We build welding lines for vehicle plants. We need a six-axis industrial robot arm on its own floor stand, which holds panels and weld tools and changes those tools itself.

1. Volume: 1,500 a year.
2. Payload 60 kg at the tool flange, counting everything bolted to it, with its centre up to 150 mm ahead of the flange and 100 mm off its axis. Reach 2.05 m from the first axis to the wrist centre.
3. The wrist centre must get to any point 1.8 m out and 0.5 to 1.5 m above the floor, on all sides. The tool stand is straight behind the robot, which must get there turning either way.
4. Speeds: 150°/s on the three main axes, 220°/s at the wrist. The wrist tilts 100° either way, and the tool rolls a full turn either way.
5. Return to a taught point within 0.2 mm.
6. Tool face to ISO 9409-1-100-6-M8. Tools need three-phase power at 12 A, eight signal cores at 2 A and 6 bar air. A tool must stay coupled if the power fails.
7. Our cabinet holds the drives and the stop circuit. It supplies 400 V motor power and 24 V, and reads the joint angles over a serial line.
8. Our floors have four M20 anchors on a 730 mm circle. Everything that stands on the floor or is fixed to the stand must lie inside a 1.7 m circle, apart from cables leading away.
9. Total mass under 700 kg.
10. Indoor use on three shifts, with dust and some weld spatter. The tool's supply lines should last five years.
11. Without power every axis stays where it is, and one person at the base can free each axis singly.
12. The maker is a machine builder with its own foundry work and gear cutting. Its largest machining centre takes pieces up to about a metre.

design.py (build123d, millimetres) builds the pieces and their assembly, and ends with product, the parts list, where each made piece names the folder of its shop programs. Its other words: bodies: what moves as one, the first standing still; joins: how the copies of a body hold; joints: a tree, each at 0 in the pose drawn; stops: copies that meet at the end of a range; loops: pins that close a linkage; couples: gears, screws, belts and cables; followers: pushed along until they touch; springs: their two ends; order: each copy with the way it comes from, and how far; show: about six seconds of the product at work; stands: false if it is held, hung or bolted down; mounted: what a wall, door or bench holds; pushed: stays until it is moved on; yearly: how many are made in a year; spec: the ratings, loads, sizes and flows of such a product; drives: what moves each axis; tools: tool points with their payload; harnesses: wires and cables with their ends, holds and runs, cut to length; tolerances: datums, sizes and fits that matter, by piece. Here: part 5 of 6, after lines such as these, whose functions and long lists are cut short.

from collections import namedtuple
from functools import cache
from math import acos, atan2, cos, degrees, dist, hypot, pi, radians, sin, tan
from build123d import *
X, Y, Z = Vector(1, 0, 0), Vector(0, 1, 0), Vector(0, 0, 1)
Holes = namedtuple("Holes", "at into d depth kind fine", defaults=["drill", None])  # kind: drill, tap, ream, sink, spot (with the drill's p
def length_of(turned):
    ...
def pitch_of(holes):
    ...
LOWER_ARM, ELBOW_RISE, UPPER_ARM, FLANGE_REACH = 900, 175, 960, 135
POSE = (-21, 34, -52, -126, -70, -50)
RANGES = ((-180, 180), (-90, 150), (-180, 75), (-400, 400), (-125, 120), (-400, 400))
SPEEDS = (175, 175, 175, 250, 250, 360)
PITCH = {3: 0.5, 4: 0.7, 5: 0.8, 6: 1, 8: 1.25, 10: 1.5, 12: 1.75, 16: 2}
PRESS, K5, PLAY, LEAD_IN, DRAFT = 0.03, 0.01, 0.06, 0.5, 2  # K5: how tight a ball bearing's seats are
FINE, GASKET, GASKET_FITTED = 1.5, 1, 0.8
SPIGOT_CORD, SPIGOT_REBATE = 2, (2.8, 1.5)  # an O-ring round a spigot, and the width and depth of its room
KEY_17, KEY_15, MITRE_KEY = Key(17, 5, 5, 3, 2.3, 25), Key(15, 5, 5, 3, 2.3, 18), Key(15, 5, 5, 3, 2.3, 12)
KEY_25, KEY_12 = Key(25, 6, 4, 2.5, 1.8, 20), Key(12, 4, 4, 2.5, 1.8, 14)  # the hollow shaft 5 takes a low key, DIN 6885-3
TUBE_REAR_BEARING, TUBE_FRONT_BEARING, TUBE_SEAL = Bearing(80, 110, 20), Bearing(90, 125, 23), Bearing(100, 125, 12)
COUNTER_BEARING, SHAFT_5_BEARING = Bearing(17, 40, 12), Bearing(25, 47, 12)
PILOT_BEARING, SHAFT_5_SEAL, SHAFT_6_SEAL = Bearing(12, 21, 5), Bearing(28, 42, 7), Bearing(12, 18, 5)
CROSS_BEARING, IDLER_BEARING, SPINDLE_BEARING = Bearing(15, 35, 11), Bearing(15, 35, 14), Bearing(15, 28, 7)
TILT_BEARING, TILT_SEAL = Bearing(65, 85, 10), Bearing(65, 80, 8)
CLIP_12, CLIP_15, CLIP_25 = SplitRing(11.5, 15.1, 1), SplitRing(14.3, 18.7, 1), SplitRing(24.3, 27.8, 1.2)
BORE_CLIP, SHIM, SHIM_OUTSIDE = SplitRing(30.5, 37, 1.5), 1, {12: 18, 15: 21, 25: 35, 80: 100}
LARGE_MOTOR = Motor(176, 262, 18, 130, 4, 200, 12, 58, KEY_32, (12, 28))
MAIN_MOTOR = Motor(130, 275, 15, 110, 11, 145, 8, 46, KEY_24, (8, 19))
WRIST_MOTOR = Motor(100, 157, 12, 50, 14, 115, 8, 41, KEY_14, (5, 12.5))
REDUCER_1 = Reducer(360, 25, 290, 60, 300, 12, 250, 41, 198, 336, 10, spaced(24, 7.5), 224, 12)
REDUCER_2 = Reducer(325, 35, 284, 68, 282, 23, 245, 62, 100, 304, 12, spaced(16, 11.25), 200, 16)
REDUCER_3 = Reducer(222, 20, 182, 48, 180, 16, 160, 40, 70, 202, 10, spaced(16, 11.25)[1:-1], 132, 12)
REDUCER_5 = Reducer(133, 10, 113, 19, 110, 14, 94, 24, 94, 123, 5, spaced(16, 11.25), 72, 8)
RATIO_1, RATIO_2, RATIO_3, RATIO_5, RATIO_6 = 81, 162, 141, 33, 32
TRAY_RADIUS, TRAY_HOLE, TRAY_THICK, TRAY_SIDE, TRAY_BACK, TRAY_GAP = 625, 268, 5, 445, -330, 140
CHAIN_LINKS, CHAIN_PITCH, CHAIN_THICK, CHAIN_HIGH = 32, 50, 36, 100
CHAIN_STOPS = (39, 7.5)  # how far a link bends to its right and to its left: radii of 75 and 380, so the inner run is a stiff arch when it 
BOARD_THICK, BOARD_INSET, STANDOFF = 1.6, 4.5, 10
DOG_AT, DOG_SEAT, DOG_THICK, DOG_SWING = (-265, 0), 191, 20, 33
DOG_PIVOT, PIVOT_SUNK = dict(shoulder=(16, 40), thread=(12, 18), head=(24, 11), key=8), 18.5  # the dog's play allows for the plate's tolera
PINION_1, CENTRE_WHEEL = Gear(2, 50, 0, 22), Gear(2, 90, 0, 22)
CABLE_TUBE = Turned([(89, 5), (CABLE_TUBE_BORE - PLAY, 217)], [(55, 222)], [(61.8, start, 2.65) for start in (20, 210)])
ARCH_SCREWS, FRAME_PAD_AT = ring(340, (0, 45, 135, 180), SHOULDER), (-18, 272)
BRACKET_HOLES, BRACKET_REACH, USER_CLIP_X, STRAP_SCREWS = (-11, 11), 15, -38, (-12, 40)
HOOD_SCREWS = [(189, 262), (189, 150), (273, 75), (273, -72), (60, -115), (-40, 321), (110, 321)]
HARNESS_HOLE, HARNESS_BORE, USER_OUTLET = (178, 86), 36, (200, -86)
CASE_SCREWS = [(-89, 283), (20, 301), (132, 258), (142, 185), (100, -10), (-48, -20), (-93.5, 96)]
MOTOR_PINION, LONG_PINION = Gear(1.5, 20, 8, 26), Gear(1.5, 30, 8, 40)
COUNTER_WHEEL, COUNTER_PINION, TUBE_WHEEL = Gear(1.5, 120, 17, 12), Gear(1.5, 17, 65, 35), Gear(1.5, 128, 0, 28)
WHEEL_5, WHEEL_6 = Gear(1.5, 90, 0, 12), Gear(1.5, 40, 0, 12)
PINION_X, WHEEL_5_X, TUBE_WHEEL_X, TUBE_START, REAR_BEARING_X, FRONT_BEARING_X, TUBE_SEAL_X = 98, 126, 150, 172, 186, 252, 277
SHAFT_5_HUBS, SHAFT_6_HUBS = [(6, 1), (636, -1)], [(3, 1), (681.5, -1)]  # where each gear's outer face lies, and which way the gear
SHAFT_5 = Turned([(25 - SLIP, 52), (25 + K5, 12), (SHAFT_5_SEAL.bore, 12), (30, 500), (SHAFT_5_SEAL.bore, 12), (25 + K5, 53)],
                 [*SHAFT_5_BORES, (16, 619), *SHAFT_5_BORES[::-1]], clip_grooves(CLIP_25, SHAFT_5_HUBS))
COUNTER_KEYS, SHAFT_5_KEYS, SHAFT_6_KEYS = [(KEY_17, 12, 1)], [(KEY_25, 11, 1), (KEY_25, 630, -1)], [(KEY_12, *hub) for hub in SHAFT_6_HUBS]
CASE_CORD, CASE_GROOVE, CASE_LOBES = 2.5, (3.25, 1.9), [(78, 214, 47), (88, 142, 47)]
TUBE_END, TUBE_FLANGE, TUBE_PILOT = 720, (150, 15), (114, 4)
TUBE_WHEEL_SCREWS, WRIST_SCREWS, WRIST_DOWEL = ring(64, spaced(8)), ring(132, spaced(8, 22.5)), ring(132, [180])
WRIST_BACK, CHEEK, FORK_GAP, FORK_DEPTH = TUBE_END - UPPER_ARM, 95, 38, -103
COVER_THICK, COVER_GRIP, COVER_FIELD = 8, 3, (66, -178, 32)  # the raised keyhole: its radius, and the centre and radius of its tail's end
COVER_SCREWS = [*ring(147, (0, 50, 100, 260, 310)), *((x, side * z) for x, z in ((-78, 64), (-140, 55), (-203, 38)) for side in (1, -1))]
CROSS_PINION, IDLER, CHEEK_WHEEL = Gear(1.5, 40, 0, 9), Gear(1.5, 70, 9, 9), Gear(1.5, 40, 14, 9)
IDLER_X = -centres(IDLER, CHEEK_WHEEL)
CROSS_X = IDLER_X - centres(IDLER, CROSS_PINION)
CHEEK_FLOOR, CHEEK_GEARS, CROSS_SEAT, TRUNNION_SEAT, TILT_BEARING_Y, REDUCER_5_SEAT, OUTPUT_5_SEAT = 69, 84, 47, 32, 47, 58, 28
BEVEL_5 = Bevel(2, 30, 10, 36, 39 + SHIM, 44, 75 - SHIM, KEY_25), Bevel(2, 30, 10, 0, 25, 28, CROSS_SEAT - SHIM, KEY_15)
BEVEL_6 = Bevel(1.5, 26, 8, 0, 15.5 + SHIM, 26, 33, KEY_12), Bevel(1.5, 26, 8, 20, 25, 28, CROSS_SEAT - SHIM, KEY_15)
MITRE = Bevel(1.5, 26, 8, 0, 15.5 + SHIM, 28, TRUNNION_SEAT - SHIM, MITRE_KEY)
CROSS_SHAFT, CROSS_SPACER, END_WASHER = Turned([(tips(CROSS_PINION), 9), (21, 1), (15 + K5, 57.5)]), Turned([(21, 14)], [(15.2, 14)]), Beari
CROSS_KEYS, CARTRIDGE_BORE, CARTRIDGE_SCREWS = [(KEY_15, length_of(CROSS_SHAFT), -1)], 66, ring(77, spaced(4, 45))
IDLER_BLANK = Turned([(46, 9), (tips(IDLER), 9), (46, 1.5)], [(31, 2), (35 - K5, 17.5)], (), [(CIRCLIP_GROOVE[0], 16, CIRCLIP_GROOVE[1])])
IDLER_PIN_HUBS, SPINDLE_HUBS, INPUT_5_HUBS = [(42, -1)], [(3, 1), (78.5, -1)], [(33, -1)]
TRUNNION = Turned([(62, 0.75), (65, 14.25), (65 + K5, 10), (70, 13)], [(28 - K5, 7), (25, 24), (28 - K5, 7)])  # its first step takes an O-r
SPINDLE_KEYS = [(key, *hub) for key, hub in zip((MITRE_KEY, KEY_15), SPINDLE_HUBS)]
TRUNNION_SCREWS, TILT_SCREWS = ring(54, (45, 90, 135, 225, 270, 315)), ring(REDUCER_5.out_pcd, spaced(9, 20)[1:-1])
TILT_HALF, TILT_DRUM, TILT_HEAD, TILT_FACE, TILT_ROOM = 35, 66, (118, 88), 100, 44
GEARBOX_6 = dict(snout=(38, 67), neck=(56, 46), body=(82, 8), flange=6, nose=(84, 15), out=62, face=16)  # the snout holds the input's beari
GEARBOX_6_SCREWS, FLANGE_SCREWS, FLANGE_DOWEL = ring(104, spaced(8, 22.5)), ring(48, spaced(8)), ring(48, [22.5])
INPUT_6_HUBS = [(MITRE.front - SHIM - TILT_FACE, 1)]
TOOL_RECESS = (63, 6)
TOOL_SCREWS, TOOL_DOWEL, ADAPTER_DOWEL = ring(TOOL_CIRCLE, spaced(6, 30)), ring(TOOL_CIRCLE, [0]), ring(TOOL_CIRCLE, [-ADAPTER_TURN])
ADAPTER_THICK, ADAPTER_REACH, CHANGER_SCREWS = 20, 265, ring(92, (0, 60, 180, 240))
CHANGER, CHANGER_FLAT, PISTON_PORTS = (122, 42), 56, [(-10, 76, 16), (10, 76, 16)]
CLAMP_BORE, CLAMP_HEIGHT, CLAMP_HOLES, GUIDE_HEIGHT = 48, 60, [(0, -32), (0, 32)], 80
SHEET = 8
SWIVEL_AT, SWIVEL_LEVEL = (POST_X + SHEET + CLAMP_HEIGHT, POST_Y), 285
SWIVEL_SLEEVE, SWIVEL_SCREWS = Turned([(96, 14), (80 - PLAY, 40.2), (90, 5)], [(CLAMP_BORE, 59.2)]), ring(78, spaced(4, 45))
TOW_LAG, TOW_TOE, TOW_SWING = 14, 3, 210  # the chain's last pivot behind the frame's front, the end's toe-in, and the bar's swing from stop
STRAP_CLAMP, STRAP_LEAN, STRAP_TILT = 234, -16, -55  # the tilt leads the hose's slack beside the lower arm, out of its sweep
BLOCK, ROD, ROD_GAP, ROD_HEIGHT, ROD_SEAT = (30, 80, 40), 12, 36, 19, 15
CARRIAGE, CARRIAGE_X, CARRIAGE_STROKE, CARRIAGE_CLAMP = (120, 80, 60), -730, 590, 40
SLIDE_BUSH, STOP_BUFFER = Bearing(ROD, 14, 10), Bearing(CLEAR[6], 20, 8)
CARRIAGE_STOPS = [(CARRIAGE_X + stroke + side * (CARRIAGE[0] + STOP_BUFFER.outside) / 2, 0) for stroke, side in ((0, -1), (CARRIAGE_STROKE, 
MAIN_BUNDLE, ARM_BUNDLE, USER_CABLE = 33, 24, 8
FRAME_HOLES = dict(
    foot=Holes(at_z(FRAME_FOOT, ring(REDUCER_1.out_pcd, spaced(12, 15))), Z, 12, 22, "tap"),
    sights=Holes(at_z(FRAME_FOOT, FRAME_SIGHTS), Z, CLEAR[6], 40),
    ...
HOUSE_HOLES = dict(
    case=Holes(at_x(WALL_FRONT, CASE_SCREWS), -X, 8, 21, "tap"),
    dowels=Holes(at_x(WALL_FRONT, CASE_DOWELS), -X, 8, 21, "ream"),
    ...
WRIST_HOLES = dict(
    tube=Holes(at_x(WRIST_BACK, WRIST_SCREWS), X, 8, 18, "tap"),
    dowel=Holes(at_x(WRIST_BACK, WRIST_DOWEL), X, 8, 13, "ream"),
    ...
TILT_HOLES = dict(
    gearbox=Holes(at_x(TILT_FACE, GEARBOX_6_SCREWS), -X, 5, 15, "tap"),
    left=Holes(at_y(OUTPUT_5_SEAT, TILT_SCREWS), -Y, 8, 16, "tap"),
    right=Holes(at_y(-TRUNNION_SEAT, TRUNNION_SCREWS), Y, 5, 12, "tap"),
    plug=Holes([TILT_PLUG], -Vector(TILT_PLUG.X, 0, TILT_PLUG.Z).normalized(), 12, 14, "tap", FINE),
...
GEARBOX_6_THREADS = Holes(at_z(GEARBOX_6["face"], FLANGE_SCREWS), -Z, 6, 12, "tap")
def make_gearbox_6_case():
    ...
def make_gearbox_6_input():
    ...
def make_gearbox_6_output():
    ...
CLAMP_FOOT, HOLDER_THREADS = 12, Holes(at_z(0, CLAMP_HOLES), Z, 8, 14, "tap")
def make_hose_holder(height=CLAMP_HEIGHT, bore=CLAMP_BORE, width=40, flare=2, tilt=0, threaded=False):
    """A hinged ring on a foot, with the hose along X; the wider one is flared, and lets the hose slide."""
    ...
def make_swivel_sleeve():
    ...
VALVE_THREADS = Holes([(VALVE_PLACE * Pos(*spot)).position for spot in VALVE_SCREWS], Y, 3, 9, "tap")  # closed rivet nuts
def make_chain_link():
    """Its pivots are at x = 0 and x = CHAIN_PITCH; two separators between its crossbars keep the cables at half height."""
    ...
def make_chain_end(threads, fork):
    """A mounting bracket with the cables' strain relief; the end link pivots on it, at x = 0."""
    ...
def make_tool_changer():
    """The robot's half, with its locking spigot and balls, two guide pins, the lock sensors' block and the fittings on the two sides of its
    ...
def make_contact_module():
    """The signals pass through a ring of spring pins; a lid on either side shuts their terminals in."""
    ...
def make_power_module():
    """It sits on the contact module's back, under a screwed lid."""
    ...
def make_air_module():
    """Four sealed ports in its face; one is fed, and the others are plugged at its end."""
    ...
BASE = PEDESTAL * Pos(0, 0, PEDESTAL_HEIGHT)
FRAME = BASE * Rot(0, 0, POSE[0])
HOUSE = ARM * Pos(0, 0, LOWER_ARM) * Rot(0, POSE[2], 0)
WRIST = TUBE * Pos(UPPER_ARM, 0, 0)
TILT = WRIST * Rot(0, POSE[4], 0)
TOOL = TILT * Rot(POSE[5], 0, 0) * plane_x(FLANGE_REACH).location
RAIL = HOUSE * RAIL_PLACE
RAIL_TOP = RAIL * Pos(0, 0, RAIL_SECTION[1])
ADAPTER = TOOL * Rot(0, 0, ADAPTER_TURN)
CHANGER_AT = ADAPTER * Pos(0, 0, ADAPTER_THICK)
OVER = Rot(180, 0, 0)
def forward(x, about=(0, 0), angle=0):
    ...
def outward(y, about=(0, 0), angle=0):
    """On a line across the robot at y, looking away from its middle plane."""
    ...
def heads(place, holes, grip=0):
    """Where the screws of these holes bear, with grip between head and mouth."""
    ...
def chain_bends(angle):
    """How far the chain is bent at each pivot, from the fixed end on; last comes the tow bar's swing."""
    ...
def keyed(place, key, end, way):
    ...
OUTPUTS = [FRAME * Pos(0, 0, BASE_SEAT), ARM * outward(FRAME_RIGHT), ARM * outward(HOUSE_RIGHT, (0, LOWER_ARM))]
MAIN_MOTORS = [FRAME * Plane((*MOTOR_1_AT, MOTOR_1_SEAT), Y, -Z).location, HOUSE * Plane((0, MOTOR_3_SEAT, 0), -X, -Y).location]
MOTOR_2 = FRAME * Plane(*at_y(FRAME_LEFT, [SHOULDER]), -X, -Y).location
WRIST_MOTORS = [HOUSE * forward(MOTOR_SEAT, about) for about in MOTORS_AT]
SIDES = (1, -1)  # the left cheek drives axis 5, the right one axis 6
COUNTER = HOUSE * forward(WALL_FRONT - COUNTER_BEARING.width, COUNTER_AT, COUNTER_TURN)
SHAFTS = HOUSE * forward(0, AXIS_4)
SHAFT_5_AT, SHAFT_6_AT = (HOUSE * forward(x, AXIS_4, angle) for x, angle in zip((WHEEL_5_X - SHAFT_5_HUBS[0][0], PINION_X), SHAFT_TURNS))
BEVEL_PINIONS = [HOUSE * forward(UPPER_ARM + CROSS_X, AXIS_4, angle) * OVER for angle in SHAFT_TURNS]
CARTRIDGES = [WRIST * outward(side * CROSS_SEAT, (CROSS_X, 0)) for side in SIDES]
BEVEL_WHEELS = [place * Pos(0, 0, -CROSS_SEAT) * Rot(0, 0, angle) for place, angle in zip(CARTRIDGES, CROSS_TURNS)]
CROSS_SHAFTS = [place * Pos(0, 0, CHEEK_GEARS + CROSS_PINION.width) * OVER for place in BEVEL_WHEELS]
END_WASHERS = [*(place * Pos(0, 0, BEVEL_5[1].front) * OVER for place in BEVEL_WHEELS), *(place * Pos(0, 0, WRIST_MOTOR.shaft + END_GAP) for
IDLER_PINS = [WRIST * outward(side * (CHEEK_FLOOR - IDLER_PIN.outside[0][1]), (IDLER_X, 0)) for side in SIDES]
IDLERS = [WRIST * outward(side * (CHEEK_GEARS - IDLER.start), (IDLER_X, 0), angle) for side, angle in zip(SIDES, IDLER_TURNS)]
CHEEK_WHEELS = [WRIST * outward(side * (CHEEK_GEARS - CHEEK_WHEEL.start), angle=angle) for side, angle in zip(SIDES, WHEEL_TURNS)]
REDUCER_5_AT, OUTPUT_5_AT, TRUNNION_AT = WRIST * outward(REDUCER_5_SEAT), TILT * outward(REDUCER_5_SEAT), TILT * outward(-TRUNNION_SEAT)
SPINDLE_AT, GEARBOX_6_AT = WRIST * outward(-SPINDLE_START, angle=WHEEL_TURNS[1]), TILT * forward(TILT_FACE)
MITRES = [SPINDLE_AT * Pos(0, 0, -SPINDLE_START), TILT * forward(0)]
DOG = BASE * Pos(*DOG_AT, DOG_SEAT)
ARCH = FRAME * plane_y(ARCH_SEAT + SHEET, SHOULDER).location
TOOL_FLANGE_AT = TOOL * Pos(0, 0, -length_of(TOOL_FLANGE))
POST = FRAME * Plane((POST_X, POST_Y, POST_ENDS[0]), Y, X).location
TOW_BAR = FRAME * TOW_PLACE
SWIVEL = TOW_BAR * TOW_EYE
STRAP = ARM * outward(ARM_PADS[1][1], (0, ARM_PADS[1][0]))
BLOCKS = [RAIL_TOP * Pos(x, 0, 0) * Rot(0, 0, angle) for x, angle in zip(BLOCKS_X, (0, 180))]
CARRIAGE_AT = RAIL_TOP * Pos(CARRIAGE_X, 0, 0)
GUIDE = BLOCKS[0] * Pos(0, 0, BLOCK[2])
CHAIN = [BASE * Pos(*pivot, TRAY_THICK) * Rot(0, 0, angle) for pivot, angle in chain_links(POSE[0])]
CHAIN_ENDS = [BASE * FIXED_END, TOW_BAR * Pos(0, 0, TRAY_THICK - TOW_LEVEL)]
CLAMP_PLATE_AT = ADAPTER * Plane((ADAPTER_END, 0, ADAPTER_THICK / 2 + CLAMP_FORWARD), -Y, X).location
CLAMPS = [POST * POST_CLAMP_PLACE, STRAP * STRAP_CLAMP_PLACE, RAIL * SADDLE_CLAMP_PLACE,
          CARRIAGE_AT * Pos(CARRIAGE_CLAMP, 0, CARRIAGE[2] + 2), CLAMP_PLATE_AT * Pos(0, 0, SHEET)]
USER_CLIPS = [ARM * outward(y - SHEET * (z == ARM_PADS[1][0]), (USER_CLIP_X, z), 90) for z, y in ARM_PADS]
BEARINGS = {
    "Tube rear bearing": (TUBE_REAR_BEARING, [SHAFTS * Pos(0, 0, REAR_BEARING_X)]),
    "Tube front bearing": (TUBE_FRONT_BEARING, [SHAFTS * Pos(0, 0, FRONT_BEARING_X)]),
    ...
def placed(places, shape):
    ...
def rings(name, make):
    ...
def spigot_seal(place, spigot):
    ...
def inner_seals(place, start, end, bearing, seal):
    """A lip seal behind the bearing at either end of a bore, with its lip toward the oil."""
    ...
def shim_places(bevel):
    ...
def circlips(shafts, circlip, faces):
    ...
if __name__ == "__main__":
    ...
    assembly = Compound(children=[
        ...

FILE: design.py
        *inner_seals(SHAFTS, TUBE_START, TUBE_END, SHAFT_5_BEARING, SHAFT_5_SEAL),  # Shaft 5 seal
        *rings("Shaft 5 bearing", make_inner_ring),  # Shaft 5 bearing inner
        *rings("Shaft 5 bearing", make_outer_ring),  # Shaft 5 bearing outer
        SHAFT_6_AT * make_shaft_6(),  # Shaft 6-1
        SHAFT_6_AT * make_wheel_6(),  # Wheel 6-1
        *placed([keyed(SHAFT_6_AT, *keyway) for keyway in SHAFT_6_KEYS], make_key(KEY_12)),  # Shaft 6 key
        *inner_seals(SHAFT_5_AT, 0, length_of(SHAFT_5), PILOT_BEARING, SHAFT_6_SEAL),  # Shaft 6 seal
        *placed([SHAFT_5_AT * Pos(0, 0, -SHIM), *(BEVEL_PINIONS[1] * Pos(0, 0, z) for z in shim_places(BEVEL_6[0]))], make_shim(PILOT_BEARING.bore)),  # Shaft 6 shim
        *circlips([SHAFT_6_AT], CLIP_12, SHAFT_6_HUBS),  # Shaft 6 circlip
        *rings("Pilot bearing", make_inner_ring),  # Pilot bearing inner
        *rings("Pilot bearing", make_outer_ring),  # Pilot bearing outer
        BEVEL_PINIONS[0] * make_bevel(BEVEL_5[0]),  # Bevel pinion 5-1
        BEVEL_PINIONS[1] * make_bevel(BEVEL_6[0]),  # Bevel pinion 6-1
        WRIST * make_wrist_housing(),  # Wrist housing-1
        spigot_seal(WRIST * forward(WRIST_BACK), TUBE_PILOT[0]),  # Wrist O-ring-1
        *placed(heads(WRIST, WRIST_HOLES["tube"], TUBE_FLANGE[1]), make_screw(8, 30)),  # Wrist screw
        WRIST * forward(WRIST_BACK - 12, *WRIST_DOWEL) * make_ring(0, 8, 24),  # Wrist dowel-1
        BEVEL_WHEELS[0] * make_bevel(BEVEL_5[1]),  # Bevel wheel 5-1
        BEVEL_WHEELS[1] * make_bevel(BEVEL_6[1]),  # Bevel wheel 6-1
        *placed([*(place * Pos(0, 0, BEVEL_5[1].back) for place in BEVEL_WHEELS), *(place * Pos(0, 0, z) for z in shim_places(MITRE) for place in MITRES)], make_shim(KEY_15.shaft)),  # Bevel shim
        *placed(CARTRIDGES, make_cartridge()),  # Cartridge
        *placed([spot for place in CARTRIDGES for spot in heads(place, *CARTRIDGE_HOLES)], make_screw(5, 16)),  # Cartridge screw
        *placed(CROSS_SHAFTS, make_cross_shaft()),  # Cross shaft
        *placed([place * Pos(0, 0, CROSS_BEARING.width) for place in CARTRIDGES], make_cross_spacer()),  # Cross spacer
        *placed(END_WASHERS, sleeve(*END_WASHER)),  # End washer
        *placed([place * Pos(0, 0, END_WASHER.width) for place in END_WASHERS], make_screw(5, 12)),  # End screw
        *placed([*(keyed(place, *CROSS_KEYS[0]) for place in CROSS_SHAFTS), keyed(REDUCER_5_AT, KEY_15, *INPUT_5_HUBS[0]), keyed(SPINDLE_AT, *SPINDLE_KEYS[1])], make_key(KEY_15)),  # Wrist key
        *rings("Cross bearing", make_inner_ring),  # Cross bearing inner
        *rings("Cross bearing", make_outer_ring),  # Cross bearing outer
        *placed([place * Pos(0, 0, IDLER_BLANK.bore_grooves[0][1]) for place in IDLERS], make_split_ring(BORE_CLIP)),  # Bore circlip
        *placed(IDLER_PINS, make_idler_pin()),  # Idler pin
        *placed(IDLERS, make_idler()),  # Idler
        *rings("Idler bearing", make_inner_ring),  # Idler bearing inner
        *rings("Idler bearing", make_outer_ring),  # Idler bearing outer
        *circlips(IDLER_PINS, CLIP_15, IDLER_PIN_HUBS),  # Pin circlip

        *placed([WRIST * outward(side * CHEEK) for side in SIDES], make_cover_gasket()),  # Cover gasket
        *placed([WRIST * outward(side * (CHEEK + GASKET_FITTED)) for side in SIDES], make_wrist_cover()),  # Wrist cover
        *placed([place for name in ("left_cover", "right_cover") for place in heads(WRIST, WRIST_HOLES[name], COVER_GRIP + GASKET_FITTED)], make_screw(5, 12)),  # Cover screw
        TILT * make_tilt_housing(),  # Tilt housing-1
        REDUCER_5_AT * make_reducer_case(REDUCER_5),  # Reducer 5 case-1
        OUTPUT_5_AT * make_reducer_5_output(),  # Reducer 5 output-1
        REDUCER_5_AT * make_reducer_5_input(),  # Reducer 5 input-1
        REDUCER_5_AT * Pos(0, 0, -10) * make_o_ring(REDUCER_5.body - 5, 3),  # Reducer 5 O-ring-1
        *placed(heads(WRIST, WRIST_HOLES["reducer"], REDUCER_5.flange_t), make_screw(5, 20)),  # Reducer 5 screw
        OUTPUT_5_AT * Pos(0, 0, OUTPUT_5_GROOVE[1] + 1) * make_o_ring(OUTPUT_5_GROOVE[0], 1.5),  # Tilt O-ring-1
        *placed(heads(OUTPUT_5_AT, OUTPUT_5_HOLES[1]), make_screw(8, 60)),  # Tilt screw
        *placed(CHEEK_WHEELS, make_cheek_wheel()),  # Cheek wheel
        *(circlips([REDUCER_5_AT], CLIP_15, INPUT_5_HUBS) + circlips([GEARBOX_6_AT], CLIP_15, INPUT_6_HUBS)),  # Input circlip
        TRUNNION_AT * make_trunnion(),  # Trunnion-1
        TRUNNION_AT * Pos(0, 0, TRUNNION.outside[0][1] / 2) * make_o_ring(TRUNNION.outside[0][0], 1),  # Trunnion O-ring-1
        *rings("Tilt bearing", make_inner_ring),  # Tilt bearing inner
        *rings("Tilt bearing", make_outer_ring),  # Tilt bearing outer
        WRIST * outward(0.5 + TILT_SEAL.width - TILT_BEARING_Y) * make_lip_seal(TILT_SEAL),  # Tilt seal-1
        *placed(heads(TRUNNION_AT, TRUNNION_HOLES[1]), make_screw(5, 40)),  # Trunnion screw
        SPINDLE_AT * make_spindle(),  # Spindle-1
        *placed([keyed(SPINDLE_AT, *SPINDLE_KEYS[0]), keyed(GEARBOX_6_AT, MITRE_KEY, *INPUT_6_HUBS[0])], make_key(MITRE_KEY)),  # Mitre key
        *circlips([SPINDLE_AT], CLIP_15, SPINDLE_HUBS),  # Spindle circlip
        *rings("Spindle bearing", make_inner_ring),  # Spindle bearing inner
        *rings("Spindle bearing", make_outer_ring),  # Spindle bearing outer
        *placed(MITRES, make_bevel(MITRE)),  # Mitre gear
        GEARBOX_6_AT * make_gearbox_6_case(),  # Reducer 6 case-1
        spigot_seal(GEARBOX_6_AT * OVER, GEARBOX_6["body"][0]),  # Reducer 6 O-ring-1
        GEARBOX_6_AT * make_gearbox_6_input(),  # Reducer 6 input-1
        TOOL * Pos(0, 0, TILT_FACE - FLANGE_REACH) * make_gearbox_6_output(),  # Reducer 6 output-1
        *placed(heads(TILT, TILT_HOLES["gearbox"], GEARBOX_6["flange"]), make_screw(5, 16)),  # Reducer 6 screw
        TOOL_FLANGE_AT * make_tool_flange(),  # Tool flange-1
        *placed(heads(TOOL_FLANGE_AT, FLANGE_HOLES[1]), make_screw(6, 16)),  # Flange screw
        TOOL_FLANGE_AT * Pos(*FLANGE_DOWEL[0], -5) * make_ring(0, 5, 16),  # Flange dowel-1
        TOOL * Pos(*TOOL_DOWEL[0], -12) * make_ring(0, 8, 40),  # Tool dowel-1
        TOOL * Pos(0, 0, -TOOL_RECESS[1]) * make_centring_ring(),  # Centring ring-1
        ADAPTER * make_adapter_plate(),  # Adapter plate-1
        *placed(heads(ADAPTER, ADAPTER_HOLES[1]), make_screw(8, 25)),  # Adapter screw
        CLAMP_PLATE_AT * make_clamp_plate(),  # Clamp plate-1
        *placed(heads(CLAMP_PLATE_AT, CLAMP_PLATE_SUNK), make_sunk_screw(8, 20)),  # Plate screw
        CHANGER_AT * make_tool_changer(),  # Tool changer-1
        CHANGER_AT * make_contact_module(),  # Contact module-1
        CHANGER_AT * make_power_module(),  # Power module-1
        CHANGER_AT * make_air_module(),  # Air module-1
        *placed([CHANGER_AT * Pos(*spot, CHANGER[1] - 12) for spot in CHANGER_SCREWS], make_screw(8, 45)),  # Changer screw
        ARCH * make_hose_arch(),  # Hose arch-1
        ARCH * make_arch_band(),  # Arch band-1
        *placed(heads(FRAME, FRAME_HOLES["arch"], SHEET), make_screw(8, 20)),  # Arch screw
        POST * make_hose_post(),  # Hose post-1
        CLAMPS[0] * make_hose_holder(bore=SWIVEL_SLEEVE.outside[1][0] + PLAY, threaded=True),  # Swivel holder-1
        SWIVEL * make_swivel_sleeve(),  # Swivel sleeve-1
        TOW_BAR * make_tow_bar(),  # Tow bar-1
        *placed(heads(SWIVEL, SWIVEL_THREADS, SHEET), make_screw(6, 16)),  # Tow screw
        *placed(CHAIN, make_chain_link()),  # Chain link
        CHAIN_ENDS[0] * make_chain_end(FIXED_END_THREADS, True),  # Fixed chain end-1
        CHAIN_ENDS[1] * make_chain_end(MOVING_END_THREADS, False),  # Moving chain end-1
        *placed([*heads(CHAIN_ENDS[0], FIXED_END_THREADS, TRAY_THICK), *heads(CHAIN_ENDS[1], MOVING_END_THREADS, SHEET)], make_screw(6, 16)),  # Chain screw
        STRAP * make_hose_strap(),  # Hose strap-1
        *placed([*(STRAP * Pos(x, 0, SHEET) for x in STRAP_SCREWS), USER_CLIPS[1] * Pos(0, 0, 2)], make_screw(6, 20)),  # Strap screw
        RAIL * make_saddle(),  # Saddle-1
        *placed(heads(HOUSE, HOUSE_HOLES["saddle"], SHEET), make_sunk_screw(8, 20)),  # Saddle screw
        RAIL * make_rail(),  # Rail-1
        *placed(heads(RAIL, RAIL_HOLES[0], SHEET), make_screw(6, 20)),  # Rail screw
        *placed(BLOCKS, make_rail_block()),  # Rail block
        *placed([place for block in BLOCKS for place in heads(block, BLOCK_HOLES[2])], make_screw(6, 35)),  # Block screw
        *placed([RAIL_TOP * forward(BLOCKS_X[1], spot) for spot in ROD_SPOTS], make_ring(0, ROD, BLOCKS_X[0] - BLOCKS_X[1])),  # Guide rod
        CARRIAGE_AT * make_carriage(),  # Carriage-1
        *placed([CARRIAGE_AT * forward(x, spot) for x in (CARRIAGE_BACK, CARRIAGE_SEAT - SLIDE_BUSH.width) for spot in ROD_SPOTS], sleeve(ROD + PLAY, SLIDE_BUSH.outside + PRESS, SLIDE_BUSH.width)),  # Slide bush
        *placed([CARRIAGE_AT * forward(CARRIAGE_SEAT, spot) for spot in ROD_SPOTS], make_return_spring()),  # Return spring
        *placed([RAIL_TOP * Pos(*spot) for spot in CARRIAGE_STOPS], make_ring(*STOP_BUFFER)),  # Stop buffer
        *placed([RAIL_TOP * Pos(*spot, STOP_BUFFER.width) for spot in CARRIAGE_STOPS], make_screw(6, 20)),  # Stop screw
        GUIDE * make_hose_holder(GUIDE_HEIGHT, CLAMP_BORE + 30, 64, 20),  # Hose guide-1
        CLAMPS[1] * make_hose_holder(tilt=STRAP_TILT),  # Angled clamp-1
        *placed(CLAMPS[2:], make_hose_holder()),  # Hose clamp
        *placed([*heads(CLAMPS[0], HOLDER_THREADS, SHEET), *(place * Pos(*spot, CLAMP_FOOT) for place in CLAMPS[1:3] for spot in CLAMP_HOLES)], make_screw(8, 20)),  # Clamp screw
        *placed([place * Pos(*spot, CLAMP_FOOT) for place in (*CLAMPS[3:], GUIDE) for spot in CLAMP_HOLES], make_screw(8, 25)),  # Holder screw
    ])


# ---- The product

def point(place, *at):
    return list((place * Pos(*(at or (0, 0, 0)))).position)


def way(place, vector=Z):
    return list((place * Pos(vector)).position - place.position)


def copies(name, last=1, first=1):
    return [f"{name}-{number}" for number in range(first, last + 1)]


def each(*names, number=1):
    return [f"{name}-{number}" for name in names]


WHITE, BLACK = "#e4e6e3 paint", "#1d1d1f paint"
IRON, CAST_ALU, STEEL, GEAR_STEEL, SHAFT_STEEL, ALU = "ductile iron", "aluminium A356", "mild steel S235", "case-hardening steel 16MnCr5", "alloy steel 42CrMo4", "aluminium 6061-T6"
PLATE_STEEL = "structural steel S355"
MADE = {
    (STEEL, BLACK): ["Pedestal top", "Pedestal shell", "Pedestal foot", "Tray lug", "Arch band", "Button guard"],
    (PLATE_STEEL, BLACK): ["Hose arch", "Hose post", "Saddle", "Tow bar", "Clamp plate"],
    (PLATE_STEEL, "zinc steel"): ["Hose strap"],
    (STEEL, "#38393c paint"): ["Tray", "Inner wall", "Outer wall"],
    (STEEL, "zinc steel"): ["Cable tube", "Base cover"],
    (STEEL, WHITE): ["Harness bracket", "Base bracket"],
    (PLATE_STEEL, WHITE): ["Stop dog"],
    (IRON, WHITE): ["Base", "Frame", "Lower arm", "Arm tube", "Tilt housing"],
    (CAST_ALU, WHITE): ["Arm housing", "Gear case", "Wrist housing"],
    (CAST_ALU, BLACK): ["Connector box"],
    ("PC-ABS V0", "#e4e6e3 plastic"): ["Hood"],
    (GEAR_STEEL, "ground steel"): ["Pinion 1", "Centre wheel", "Long pinion", "Motor pinion", "Counter shaft", "Counter wheel", "Tube wheel", "Wheel 5", "Wheel 6",
                                   "Cross shaft", "Idler", "Cheek wheel", "Trunnion"],
    (SHAFT_STEEL, "bright steel"): ["Shaft 5", "Shaft 6", "Spindle", "Idler pin", "Tool flange", "Index pin", "Wheel spacer", "Cross spacer", "Damper post"],
    (ALU, WHITE): ["Wrist cover"],
    (ALU, "black anodised aluminium"): ["Adapter plate", "Rail block", "Carriage"],
    (ALU, "aluminium"): ["Rail", "Cartridge", "Centring ring"],
    ("rubber NBR", "black rubber"): ["Cover gasket", "Box gasket", "Base gasket"],
    ("spring steel", "blackened steel"): ["Dog spring", "Return spring"],
    ("FR4", "green"): ["Brake board", "Measuring board"]}
# The screws are of class 12.9; in aluminium they are tightened only to the torque of class 8.8. All but the earth screws get medium thread locker
SCREWS = {"Peg": "M6x40", "Foot": "M16x55", "Base": "M6x10", "Box": "M6x30", "Socket": "M4x10", "Board": "M3x6", "Reducer 1": "M10x45", "Centre wheel": "M6x20",
          "Frame": "M12x120", "Cable tube": "M5x12", "Pinion": "M8x20", "Main motor": "M8x30", "Large motor": "M12x35", "Reducer 2": "M12x55", "Damper": "M10x30",
          "Shoulder": "M16x50", "Elbow": "M12x45", "Bracket": "M6x12", "Clip": "M6x12", "Reducer 3": "M10x40", "Hood": "M6x16", "Wrist motor": "M8x25", "Case": "M8x50",
          "Tube wheel": "M8x25", "Wrist": "M8x30", "Cover": "M5x12", "Tilt": "M8x60", "Trunnion": "M5x40", "Reducer 6": "M5x16", "Flange": "M6x16", "Adapter": "M8x25",
          "Changer": "M8x45", "Arch": "M8x20", "Strap": "M6x20", "Rail": "M6x20", "Block": "M6x35", "Clamp": "M8x20", "Holder": "M8x25", "Chain": "M6x16", "Tow": "M6x16",
          "Valve": "M3x25", "Stop": "M6x20", "Earth": "M6x12", "Guard": "M4x16", "Reducer 5": "M5x20", "Cartridge": "M5x16", "End": "M5x12"}
PAINTED_SCREWS = ("Reducer 1", "Reducer 2", "Reducer 3", "Main motor", "Large motor", "Shoulder", "Elbow", "Wrist", "Cover", "Reducer 6", "Case", "Bracket", "Base")


def bought(name, material, finish, grams, **more):
    return {"bought": name, "material": material, "finish": finish, "grams": grams, **more}


def tapped(holes):
    return [{"male": False, "d": holes.d, "pitch": pitch_of(holes), "from": list(at), "to": list(at + holes.into * holes.depth)} for at in holes.at]


def stud(size, length, fine=None):
    return [{"male": True, "d": size, "pitch": fine or PITCH[size], "from": [0, 0, 0], "to": [0, 0, -length]}]


def motor_pieces(name, motor, rating, grams):
    sold = f"AC servo motor {motor.side} frame, 400 V, {rating}, with resolver, thermistor, 24 V brake, shaft seal and sealed M17 and M12 sockets"
    key = motor.key
    return {f"{name} stator": bought(sold, "steel", WHITE, 0.62 * grams),
            f"{name} rotor": bought(sold, "steel", "bright steel", 0.23 * grams, threads=tapped(end_thread(motor))),
            f"{name} brake": bought(sold, "steel", "blackened steel", 0.1 * grams), f"{name} resolver": bought(sold, "steel", "copper", 0.02 * grams),
            f"{name} lid": bought(sold, "aluminium", WHITE, 0.03 * grams), f"{name} O-ring": {"bought": f"ORING {motor.pilot - 2.5}x1.5"}, f"{name} key": key_piece(key)}


def key_piece(key):
    return bought(f"parallel key DIN6885 A {key.wide} x {key.high} x {key.length}, steel C45", "steel C45", "bright steel", round(0.0072 * key.wide * key.high * key.length, 1))


def reducer_pieces(number, reducer, rating, grams):
    sold, name = f"cycloidal reducer {reducer.flange}, {rating}, with main bearings and output seal", f"Reducer {number}"
    share = 0.15 if number == 1 else 0.03
    return {f"{name} case": bought(sold, "steel", WHITE, 0.4 * grams),
            f"{name} output": bought(sold, "steel", "ground steel", (0.6 - share) * grams, threads=tapped(output_threads(reducer)) if number < 5 else []),
            f"{name} input": bought(sold, "steel", "blackened steel", share * grams, threads=tapped(SLEEVE_THREADS) if number == 1 else []),
            f"{name} O-ring": {"bought": f"ORING {reducer.body - 5}x3"}}


BEARINGS_SOLD = {"Tube rear bearing": ("taper roller bearing 32916", 550), "Tube front bearing": ("taper roller bearing 32918", 820), "Counter bearing": ("ball bearing 6203", 65),
                 "Shaft 5 bearing": ("ball bearing 6005", 80), "Pilot bearing": ("ball bearing 6801", 6),
                 "Cross bearing": ("ball bearing 6202", 45), "Idler bearing": ("double row ball bearing 4202", 65),
                 "Tilt bearing": ("ball bearing 6813", 130), "Spindle bearing": ("ball bearing 6902", 16)}
POWER_SOLD = "heavy-duty connector kit 16 B, 46 poles, 500 V 16 A, panel socket and latched hood"
SIGNAL_SOLD = "circular connector kit, 8 poles, panel socket with sealed M16x1.5 shank and screened cable plug"
COUPLING_THREAD = {"d": 22, "pitch": 1, "from": [0, 0, 5], "to": [0, 0, 20]}
SWIVEL_SOLD = f"swivel holder for robot conduit {CLAMP_BORE}, on ball bearings, with flanged sleeve"
CHANGER_SOLD = "pneumatic tool changer, robot half, 75 kg, with contact, power and air modules"
BEVELS_SOLD = [f"mitre gear, module {bevel.module}, {bevel.teeth} teeth, hardened and lapped, bore {bevel.key.shaft} with keyway, mounting distance {bevel.back}"
               for bevel in (*BEVEL_5, *BEVEL_6, MITRE)]
PIECES = {
    **{name: {"folder": name.lower().replace(" ", "_"), "material": material, "finish": finish} for (material, finish), names in MADE.items() for name in names},
    **{f"{name} screw": {"bought": f"ISO4762 {size}", **({"finish": WHITE} if name in PAINTED_SCREWS else {})} for name, size in SCREWS.items()},
    **{f"{name} {part}": bought(f"{sold} {' x '.join(map(str, BEARINGS[name][0]))}", "bearing steel", "ground steel", grams / 2)
       for name, (sold, grams) in BEARINGS_SOLD.items() for part in ("inner", "outer")},
    **motor_pieces("Main motor", MAIN_MOTOR, "3.5 kW, 10 N m", 13000),
    **motor_pieces("Large motor", LARGE_MOTOR, "6 kW, 24 N m", 25000),
    **motor_pieces("Wrist motor", WRIST_MOTOR, "1.5 kW, 5 N m", 5500),
    **reducer_pieces(1, REDUCER_1, f"hollow, {RATIO_1} to 1, 1200 N m", 30000),
    **reducer_pieces(2, REDUCER_2, f"{RATIO_2} to 1, 3700 N m", 45000),
    **reducer_pieces(3, REDUCER_3, f"{RATIO_3} to 1, 1225 N m", 15000),
    **reducer_pieces(5, REDUCER_5, f"{RATIO_5} to 1, 245 N m, 1 arcmin", 3800),
    **{f"Reducer 6 {part}": bought(f"two-stage planetary reducer {TILT_HEAD[0]}, with input and output bearings, {RATIO_6} to 1, 110 N m, 1 arcmin", "steel", finish, grams, threads=threads)
       for part, finish, grams, threads in (("case", WHITE, 1400, []), ("input", "bright steel", 200, []), ("output", "ground steel", 600, tapped(GEARBOX_6_THREADS)))},
    **{name: bought(sold, "steel", "blackened steel", grams) for sold, (name, grams) in
       zip(BEVELS_SOLD, (("Bevel pinion 5", 420), ("Bevel wheel 5", 205), ("Bevel pinion 6", 80), ("Bevel wheel 6", 115), ("Mitre gear", 75)))},
    "Counter key": key_piece(KEY_17), "Shaft key": key_piece(KEY_25), "Shaft 6 key": key_piece(KEY_12), "Wrist key": key_piece(KEY_15), "Mitre key": key_piece(MITRE_KEY),
    **{f"{name} dowel": {"bought": f"ISO2338 {size}"} for name, size in (("Foot", "12x24"), ("Case", "8x24"), ("Wrist", "8x24"), ("Flange", "5x16"), ("Tool", "8x40"))},
    "Dog pivot": bought("shoulder screw 16 x 40, M12, ISO 7379, 12.9", "steel", WHITE, 115, threads=stud(*DOG_PIVOT["thread"])),
    "End washer": bought("large washer DIN 440 R 5.5 x 18 x 2", "steel", "zinc steel", 3.6),
    "Pinion washer": bought("large washer DIN 440 R 9 x 28 x 3", "steel", "zinc steel", 13),
    "Anchor pin": bought("grooved pin with neck DIN 1469 C 4 x 25", "steel", "zinc steel", 2.4),
    "Dog buffer": bought("polyurethane buffer sleeve 35 x 48 x 20, 95 Shore A", "TPU", "#e4e0d0 plastic", 19),
    "Guide peg": bought("spacer sleeve 6.6 x 24 x 24, PA6", "PA6", "black plastic", 11),
    **{name: {"bought": size} for name, size in (
        ("Saddle screw", "ISO10642 M8x20"), ("Plate screw", "ISO10642 M8x20"), ("Tray screw", "ISO10642 M6x12"), ("Base cover screw", "ISO7380 M5x12"),
        ("Blanking screw", "ISO10642 M6x16"), ("Index pin screw", "ISO4026 M8x12"), ("Foot washer", "ISO7089 M16"), ("Tray nut", "ISO7040 M6"))},
    "Earth washer": bought("serrated lock washer DIN 6798 A 6.4", "spring steel", "zinc steel", 0.4),
    "Cable tube O-ring": {"bought": f"ORING {CABLE_TUBE.grooves[0][0]}x2"}, "Trunnion O-ring": {"bought": f"ORING {TRUNNION.outside[0][0]}x1"},
    "Tilt O-ring": {"bought": f"ORING {OUTPUT_5_GROOVE[0]}x1.5"},
    **{f"{name} O-ring": {"bought": f"ORING {bore}x{SPIGOT_CORD}"} for name, bore in (("Frame", REDUCER_1.pilot), ("Wrist", TUBE_PILOT[0]), ("Reducer 6", GEARBOX_6["body"][0]))},
    "Case O-ring": bought(f"endless O-ring cord {CASE_CORD} mm, nbr, {case_seal_line().outer_wire().length:.0f} long", "rubber", "black rubber", 6),
    **{f"{name} shim": bought(f"shim ring {bore} x {SHIM_OUTSIDE[bore]} x {SHIM}, steel, DIN 988", "steel", "bright steel", grams)
       for name, bore, grams in (("Preload", 80, 22), ("Shaft 5", 25, 3.7), ("Shaft 6", 12, 1.1), ("Bevel", 15, 1.3))},
    "Slide bush": bought("wrapped composite bush 12 x 14 x 10", "mild steel strip with sintered bronze and PTFE lining", "tin-plated steel", 3),
    "Stop buffer": bought("polyurethane stop buffer 20 x 8 on a steel bush", "steel", "#7a3b2e plastic", 5),
    **{f"{name} seal": bought(f"rotary shaft seal {' x '.join(map(str, seal))}, type A, nbr", "rubber", "black rubber", grams)
       for name, seal, grams in (("Tube", TUBE_SEAL, 120), ("Tilt", TILT_SEAL, 28), ("Shaft 5", SHAFT_5_SEAL, 11), ("Shaft 6", SHAFT_6_SEAL, 1.4))},
    "Bore circlip": bought("bore circlip DIN 472 35 x 1.5", "spring steel", "blackened spring steel", 3.5, flexible=True),
    **{f"{name} circlip": bought(sold, "spring steel", "blackened spring steel", grams) for name, sold, grams in (
        *((name, "shaft circlip DIN 471 15 x 1", 0.7) for name in ("Pin", "Spindle", "Input")), ("Shaft 6", "shaft circlip DIN 471 12 x 1", 0.5),
        ("Shaft 5", "shaft snap ring without lugs SW 25 x 1.2", 1.3))},
    "Oil plug": bought("screw plug DIN908 M12x1.5 with sealing ring", "steel", WHITE, 12, threads=stud(12, 12, FINE)),
    "Taper plug": bought("taper screw plug DIN906 M12x1.5, steel, hexagon socket 6", "steel", WHITE, 7, threads=stud(12, 10, FINE)),
    "Damper": bought("polyurethane buffer sleeve 23.5 x 36 x 19, 90 Shore A", "TPU", "#7a3b2e plastic", 13),
    "Case clip": bought(f"rubber-lined P-clip {ARM_BUNDLE} x 15", "steel", "zinc steel", 16),
    "Cable clip": bought(f"rubber-lined P-clip {USER_CABLE} x 15", "steel", "zinc steel", 10),
    "Chain link": bought(f"energy chain link {CHAIN_THICK} x {CHAIN_HIGH}, pitch {CHAIN_PITCH}, R75, reverse radius 380, with two separators", "PA6-GF30", "black plastic", 65),
    **{f"{name} chain end": bought(f"pivoting mounting bracket with {kind} for energy chain {CHAIN_THICK} x {CHAIN_HIGH}, with strain relief and M6 brass sockets", "PA6-GF30",
                                   "black plastic", 140, threads=tapped(holes)) for name, kind, holes in (("Fixed", "bores", FIXED_END_THREADS), ("Moving", "pins", MOVING_END_THREADS))},
    "Lock valve": bought("pneumatic solenoid valve 5/2, G1/8, 24 V DC, two coils, with 6 mm push-in elbows and silencers", "aluminium", "aluminium", 220),
    "Hood sleeve": bought("flanged compression limiter for M6, 10 x 3", "steel", "zinc steel", 2),
    "Tube grommet": bought(f"split grommet {MAIN_BUNDLE} x {CABLE_TUBE.inside[0][0]}", "rubber", "black rubber", 45),
    "Grommet": bought(f"split grommet {ARM_BUNDLE} x {HARNESS_BORE}", "rubber", "black rubber", 15),
    "Power socket": bought(POWER_SOLD, "aluminium", "light grey paint", 320),
    "Power plug": bought(POWER_SOLD, "aluminium", "light grey paint", 480),
    "Round socket": bought("circular panel socket M12, 8 poles, sealed M16x1.5 shank", "brass", "nickel", 40, threads=stud(16, 17, FINE)),
    "Signal socket": bought(SIGNAL_SOLD, "brass", "nickel", 40, threads=[*stud(16, 17, FINE), {**COUPLING_THREAD, "male": True}]),
    "Signal plug": bought(SIGNAL_SOLD, "aluminium", "light grey paint", 110, threads=[{**COUPLING_THREAD, "male": False}]),
    "Standoff": bought("hexagon standoff M3 x 10, male and female", "brass", "nickel", 2, threads=stud(3, 5) + tapped(Holes([Z * STANDOFF], -Z, 3, 7))),
    "Button cap": bought("sealing cap for a push switch, 10 mm hole, 2.5 mm travel", "rubber", "black rubber", 1),
    "Battery": bought("lithium battery pack 7.2 V, 2.6 Ah, with lead", "plastic", "blue plastic", 60),
    "Junction box": bought("steel desk enclosure 400 x 410 x 160 with terminals, glands and a bulkhead air manifold", "steel", "#7d8583 paint", 12000,
                           threads=tapped(VALVE_THREADS)),
    "Guide rod": bought(f"ground guide shaft {ROD} h6 x {BLOCKS_X[0] - BLOCKS_X[1]:.0f}", "steel", "chrome", 710),
    "Hose clamp": bought(f"hinged clamp for robot conduit {CLAMP_BORE}", "PA6-GF30", "black plastic", 280),
    "Swivel holder": bought(SWIVEL_SOLD, "aluminium", "black anodised aluminium", 480, threads=tapped(HOLDER_THREADS)),
    "Swivel sleeve": bought(SWIVEL_SOLD, "aluminium", "black anodised aluminium", 440, threads=tapped(SWIVEL_THREADS)),
    "Angled clamp": bought(f"hinged clamp for robot conduit {CLAMP_BORE}, on an angle foot", "PA6-GF30", "black plastic", 280),
    "Hose guide": bought(f"gliding feed-through for robot conduit {CLAMP_BORE}", "PA6-GF30", "black plastic", 650),
    "Tool changer": bought(CHANGER_SOLD, "aluminium", "#d9851c paint", 1300),
    **{f"{name} module": bought(CHANGER_SOLD, "aluminium", finish, grams) for name, finish, grams in (("Contact", "#45484a paint", 480), ("Power", "aluminium", 300), ("Air", "#d9851c paint", 330))}}


def motor_case(name, number=1):
    return each(*(f"{name} {part}" for part in ("stator", "brake", "resolver", "lid")), number=number)


def motor_fixed(name, number=1):
    return [*motor_case(name, number), f"{name} O-ring-{number}", *copies(f"{name} screw", 4 * number, 4 * number - 3)]


def motor_moving(name, number=1):
    return each(f"{name} rotor", f"{name} key", number=number)


def clamp(number):
    screw, pair = ("Clamp screw", number) if number <= 3 else ("Holder screw", number - 3)
    return [["Swivel holder-1", "Angled clamp-1", *copies("Hose clamp", 3)][number - 1], *copies(screw, 2 * pair, 2 * pair - 1)]


PINIONS = {1: each("Pinion 1", "Pinion washer", "Pinion screw"),
           **{axis: [pinion, *each("End washer", "End screw", number=axis - 1)] for axis, pinion in enumerate(("Motor pinion-1", "Long pinion-1", "Motor pinion-2"), 4)}}
BODIES = {
    "base": ["Base-1"],
    "stop dog": ["Stop dog-1", "Anchor pin-3"],
    "frame": [*each("Frame", "Reducer 1 output", "Cable tube", "Frame O-ring", "Index pin", "Index pin screw", "Reducer 2 case", "Reducer 2 O-ring", "Hose arch", "Hose post"),
              *copies("Frame screw", 12), *copies("Cable tube screw", 4), *motor_fixed("Main motor"), *motor_fixed("Large motor"), *copies("Reducer 2 screw", len(REDUCER_2.angles)),
              *copies("Damper", 2), *copies("Damper screw", 2), *copies("Oil plug", 2), *copies("Harness bracket", 2), *copies("Bracket screw", 4), *copies("Arch screw", len(ARCH_SCREWS)), *clamp(1),
              "Tube grommet-1", *copies("Cable tube O-ring", 2), *copies("Taper plug", 3), *copies("Damper post", 2), "Arch band-1"],
    "lower arm": [*each("Lower arm", "Reducer 2 output", "Reducer 3 output", "Hose strap"), *copies("Shoulder screw", 12), *copies("Elbow screw", 12), *copies("Harness bracket", 4, 3),
                  *copies("Bracket screw", 8, 5), *copies("Cable clip", 3), *copies("Clip screw", 2), *copies("Strap screw", 3), *clamp(2)],
    "arm housing": [*each("Arm housing", "Reducer 3 case", "Reducer 3 O-ring", "Grommet", "Hood", "Gear case", "Case clip", "Tube rear bearing outer", "Tube front bearing outer", "Tube seal",
                          "Case O-ring", "Saddle", "Rail", "Hose guide", "Round socket"), *each("Oil plug", "Clip screw", number=3),
                    *copies("Reducer 3 screw", len(REDUCER_3.angles)), *copies("Hood screw", len(HOOD_SCREWS)), *copies("Hood sleeve", len(HOOD_SCREWS)),
                    *motor_fixed("Main motor", 2), *(c for n in (1, 2, 3) for c in motor_fixed("Wrist motor", n)),
                    *copies("Damper", 4, 3), *copies("Damper screw", 4, 3), *copies("Case dowel", 2), *copies("Case screw", len(CASE_SCREWS)), *copies("Counter bearing outer", 2),
                    *copies("Saddle screw", 3), *copies("Rail screw", 4), *copies("Rail block", 2), *copies("Block screw", 4), *copies("Guide rod", 2), *copies("Return spring", 2),
                    *copies("Stop buffer", 2), *copies("Stop screw", 2), *clamp(3), *copies("Holder screw", 6, 5),
                    *copies("Damper post", 4, 3), *copies("Taper plug", 7, 4)],

    "arm tube": [*each("Arm tube", "Tube rear bearing inner", "Tube front bearing inner", "Tube wheel", "Preload shim", "Wrist housing", "Wrist O-ring", "Wrist dowel",
                       "Reducer 5 case", "Reducer 5 O-ring", "Tilt bearing outer", "Tilt seal"), *copies("Oil plug", 5, 4),
                 *copies("Tube wheel screw", 8), *copies("Wrist screw", 8), *copies("Reducer 5 screw", len(REDUCER_5.angles)), *copies("Cartridge screw", 8),
                 *(c for name in ("Shaft 5 bearing outer", "Shaft 5 seal", "Cartridge", "Idler pin", "Idler bearing inner", "Pin circlip", "Wrist cover", "Cover gasket")
                   for c in copies(name, 2)), *copies("Cross bearing outer", 4), *copies("Cover screw", 2 * len(COVER_SCREWS))],
    "tilt housing": [*each("Tilt housing", "Reducer 5 output", "Tilt O-ring", "Reducer 6 case", "Reducer 6 O-ring", "Trunnion", "Trunnion O-ring", "Tilt bearing inner"),
                     *copies("Spindle bearing outer", 2), *copies("Tilt screw", len(TILT_SCREWS)), *copies("Trunnion screw", 6), *copies("Reducer 6 screw", 8), "Taper plug-8"],
    "flange": [*each("Tool flange", "Reducer 6 output", "Flange dowel", "Tool dowel", "Centring ring", "Adapter plate", "Tool changer", "Contact module", "Power module", "Air module"),
               *copies("Flange screw", 8), *copies("Adapter screw", 6), *copies("Changer screw", 4), "Clamp plate-1", *copies("Plate screw", 2), *clamp(5)],
    "centre wheel": [*each("Centre wheel", "Reducer 1 input"), *copies("Centre wheel screw", 6)],
    "rotor 1": [*motor_moving("Main motor"), *PINIONS[1]],
    "rotor 2": [*motor_moving("Large motor"), "Reducer 2 input-1"],
    "rotor 3": [*motor_moving("Main motor", 2), "Reducer 3 input-1"],
    "rotor 4": [*motor_moving("Wrist motor"), *PINIONS[4]],
    "rotor 5": [*motor_moving("Wrist motor", 2), *PINIONS[5]],
    "rotor 6": [*motor_moving("Wrist motor", 3), *PINIONS[6]],
    "counter shaft": [*each("Counter shaft", "Counter wheel", "Counter key"), *copies("Counter bearing inner", 2)],
    "wheel 5": ["Wheel 5-1"],
    "shaft 5": [*each("Shaft 5", "Wheel spacer", "Bevel pinion 5"),
                *(c for name in ("Shaft 5 shim", "Shaft 5 circlip", "Pilot bearing outer", "Shaft 6 seal", "Shaft key", "Shaft 5 bearing inner") for c in copies(name, 2))],
    "wheel 6": ["Wheel 6-1"],
    "shaft 6": [*each("Shaft 6", "Bevel pinion 6"), *copies("Shaft 6 shim", 3), *(c for name in ("Pilot bearing inner", "Shaft 6 key", "Shaft 6 circlip") for c in copies(name, 2))],
    **{f"cross shaft {n + 4}": [*each("Cross shaft", "Cross spacer", "Wrist key", "Bevel shim", "End washer", "End screw", number=n),
                                *copies("Cross bearing inner", 2 * n, 2 * n - 1), f"Bevel wheel {n + 4}-1"] for n in (1, 2)},
    **{f"idler {n + 4}": each("Idler", "Idler bearing outer", "Bore circlip", number=n) for n in (1, 2)},
    "tilt input": [*each("Reducer 5 input", "Cheek wheel", "Input circlip"), "Wrist key-3"],
    "spindle wheel": ["Cheek wheel-2"],
    "spindle": [*each("Spindle", "Mitre gear", "Mitre key"), "Bevel shim-3", "Bevel shim-5", "Wrist key-4", *copies("Spindle circlip", 2), *copies("Spindle bearing inner", 2)],
    "sun shaft": ["Reducer 6 input-1", "Bevel shim-4", "Bevel shim-6", *each("Mitre gear", "Mitre key", "Input circlip", number=2)],
    "carriage": ["Carriage-1", *copies("Slide bush", 4), *clamp(4)],
    "chain anchor": ["Fixed chain end-1", *copies("Chain screw", 2)],
    "tow bar": [*each("Tow bar", "Swivel sleeve", "Moving chain end"), *copies("Tow screw", 4), *copies("Chain screw", 6, 3)],
    **{f"chain {number}": [f"Chain link-{number}"] for number in range(1, CHAIN_LINKS + 1)}}


def hinge(name, on, place, axis=Z, moves=None, **more):
    return {"name": name, "type": "hinge", "on": on, "moves": moves or name, "at": point(place), "axis": way(place, axis), **more}


def wrist_alone(axis):
    return {"after": {**{f"axis {other}": 0 for other in range(1, axis)}, **({} if axis == 5 else {"retraction": CARRIAGE_STROKE})}}


LINKS = ["base", "frame", "lower arm", "arm housing", "arm tube", "tilt housing", "flange"]
CHAIN_BODIES = ["chain anchor", *(f"chain {number}" for number in range(1, CHAIN_LINKS + 1)), "tow bar"]
JOINTS = [
    *(hinge(f"axis {k + 1}", LINKS[k], place, axis, LINKS[k + 1], range=[end - POSE[k] for end in RANGES[k]], **(wrist_alone(k + 1) if k > 2 else {}))
      for k, (place, axis) in enumerate([(OUTPUTS[0], Z), (OUTPUTS[1], -Z), (OUTPUTS[2], -Z), (SHAFTS * Pos(0, 0, FRONT_BEARING_X), Z), (WRIST, Y), (GEARBOX_6_AT, Z)])),
    hinge("centre wheel", "frame", OUTPUTS[0]), hinge("rotor 1", "frame", MAIN_MOTORS[0], -Z), hinge("rotor 2", "frame", MOTOR_2, -Z), hinge("rotor 3", "arm housing", MAIN_MOTORS[1]),
    *(hinge(f"rotor {number}", "arm housing", place) for number, place in enumerate(WRIST_MOTORS, 4)),
    hinge("counter shaft", "arm housing", COUNTER), hinge("wheel 5", "arm housing", SHAFT_5_AT), hinge("wheel 6", "arm housing", SHAFT_6_AT),
    hinge("shaft 5", "arm tube", SHAFT_5_AT), hinge("shaft 6", "arm tube", SHAFT_6_AT),
    *(hinge(f"{name} {number}", "arm tube", WRIST * Pos(x, side * CHEEK_GEARS, 0), Y) for name, x in (("cross shaft", CROSS_X), ("idler", IDLER_X)) for number, side in zip((5, 6), SIDES)),
    hinge("tilt input", "arm tube", REDUCER_5_AT), hinge("spindle wheel", "arm tube", CHEEK_WHEELS[1], -Z),
    hinge("spindle", "tilt housing", SPINDLE_AT, -Z), hinge("sun shaft", "tilt housing", GEARBOX_6_AT),
    hinge("stop dog", "base", DOG, range=[-DOG_SWING, DOG_SWING]),
    {"name": "retraction", "type": "slide", "on": "arm housing", "moves": "carriage", "at": point(CARRIAGE_AT, 0, 0, ROD_HEIGHT), "axis": way(RAIL, X), "range": [0, CARRIAGE_STROKE]},
    hinge("tow bar", "frame", FRAME * Pos(*SWIVEL_AT, SWIVEL_LEVEL), range=[0, TOW_SWING], limp=True),
    *(hinge(name, on, place * Pos(0, 0, CHAIN_HIGH / 2), -Z, range=[-CHAIN_STOPS[0] - bend, CHAIN_STOPS[1] - bend], limp=True)
      for name, on, place, bend in [*zip(CHAIN_BODIES, CHAIN_BODIES[1:], [*CHAIN, CHAIN_ENDS[1]], chain_bends(POSE[0]))][::-1])]


def geared(follows, drive, gear, mate, *between, sense=-1):
    return {"follows": follows, "drive": drive, "ratio": sense * mate.teeth / gear.teeth, "between": list(between)}


def unit(follows, drive, ratio, *between):
    return {"follows": follows, "drive": drive, "ratio": ratio, "between": list(between), "unit": True}


# The wrist is a differential. Shafts 5 and 6 run in the arm tube and the spindle in the tilt housing, while their wheels mesh on the link before;
# the key of each wheel closes that loop, so motors 5 and 6 turn with axis 4 as well, and motor 6 with axis 5.
LOOPS = [{"between": [wheel, shaft], "at": point(keyed(place, *keyway), 0, 0, keyway[0].in_shaft), "axis": way(place)} for wheel, shaft, place, keyway in (
    ("wheel 5", "shaft 5", SHAFT_5_AT, SHAFT_5_KEYS[0]), ("wheel 6", "shaft 6", SHAFT_6_AT, SHAFT_6_KEYS[0]), ("spindle wheel", "spindle", SPINDLE_AT, SPINDLE_KEYS[1]))]
# The chain hangs on the frame by swivel, tow bar and moving end; the two screws of its fixed end close its loop in the tray, and leave that end no freedom.
LOOPS += [{"between": ["base", "chain anchor"], "at": point(place), "axis": way(BASE)} for place in heads(CHAIN_ENDS[0], FIXED_END_THREADS, TRAY_THICK / 2)]
COUPLES = [
    unit("centre wheel", "axis 1", RATIO_1 - 1, "Reducer 1 input-1", "Reducer 1 output-1"),
    geared("rotor 1", "centre wheel", PINION_1, CENTRE_WHEEL, "Pinion 1-1", "Centre wheel-1"),
    unit("rotor 2", "axis 2", RATIO_2, "Reducer 2 input-1", "Reducer 2 output-1"),
    unit("rotor 3", "axis 3", RATIO_3, "Reducer 3 input-1", "Reducer 3 output-1"),
    geared("counter shaft", "axis 4", COUNTER_PINION, TUBE_WHEEL, "Counter shaft-1", "Tube wheel-1"),
    geared("rotor 4", "counter shaft", MOTOR_PINION, COUNTER_WHEEL, "Motor pinion-1", "Counter wheel-1"),
    unit("tilt input", "axis 5", RATIO_5, "Reducer 5 input-1", "Reducer 5 output-1"),
    geared("idler 5", "tilt input", IDLER, CHEEK_WHEEL, "Idler-1", "Cheek wheel-1"),
    geared("cross shaft 5", "idler 5", CROSS_PINION, IDLER, "Cross shaft-1", "Idler-1"),
    geared("shaft 5", "cross shaft 5", *BEVEL_5, "Bevel pinion 5-1", "Bevel wheel 5-1", sense=1),
    geared("rotor 5", "wheel 5", LONG_PINION, WHEEL_5, "Long pinion-1", "Wheel 5-1"),
    unit("sun shaft", "axis 6", RATIO_6, "Reducer 6 input-1", "Reducer 6 output-1"),
    geared("spindle", "sun shaft", MITRE, MITRE, "Mitre gear-1", "Mitre gear-2", sense=1),
    geared("idler 6", "spindle wheel", IDLER, CHEEK_WHEEL, "Idler-2", "Cheek wheel-2"),
    geared("cross shaft 6", "idler 6", CROSS_PINION, IDLER, "Cross shaft-2", "Idler-2"),
    geared("shaft 6", "cross shaft 6", *BEVEL_6, "Bevel pinion 6-1", "Bevel wheel 6-1"),
    geared("rotor 6", "wheel 6", MOTOR_PINION, WHEEL_6, "Motor pinion-2", "Wheel 6-1")]

# Overall ratios 144, 162, 141, 45, 99 and 64; the ratings allow for the gearing's losses and limits.
AXIS_MOTORS = [("Main motor", 1), ("Large motor", 1), ("Main motor", 2), ("Wrist motor", 1), ("Wrist motor", 2), ("Wrist motor", 3)]
TORQUES = [(1150, 2900), (3300, 7400), (1200, 3000), (210, 500), (220, 500), (110, 220)]
DRIVES = [{"joint": f"axis {k + 1}", "by": each(f"{name} stator", f"{name} rotor", number=number), "rated": TORQUES[k][0], "peak": TORQUES[k][1], "speed": SPEEDS[k], "brake": True,
           **({"with": "axis 4"} if k > 3 else {})} for k, (name, number) in enumerate(AXIS_MOTORS)]
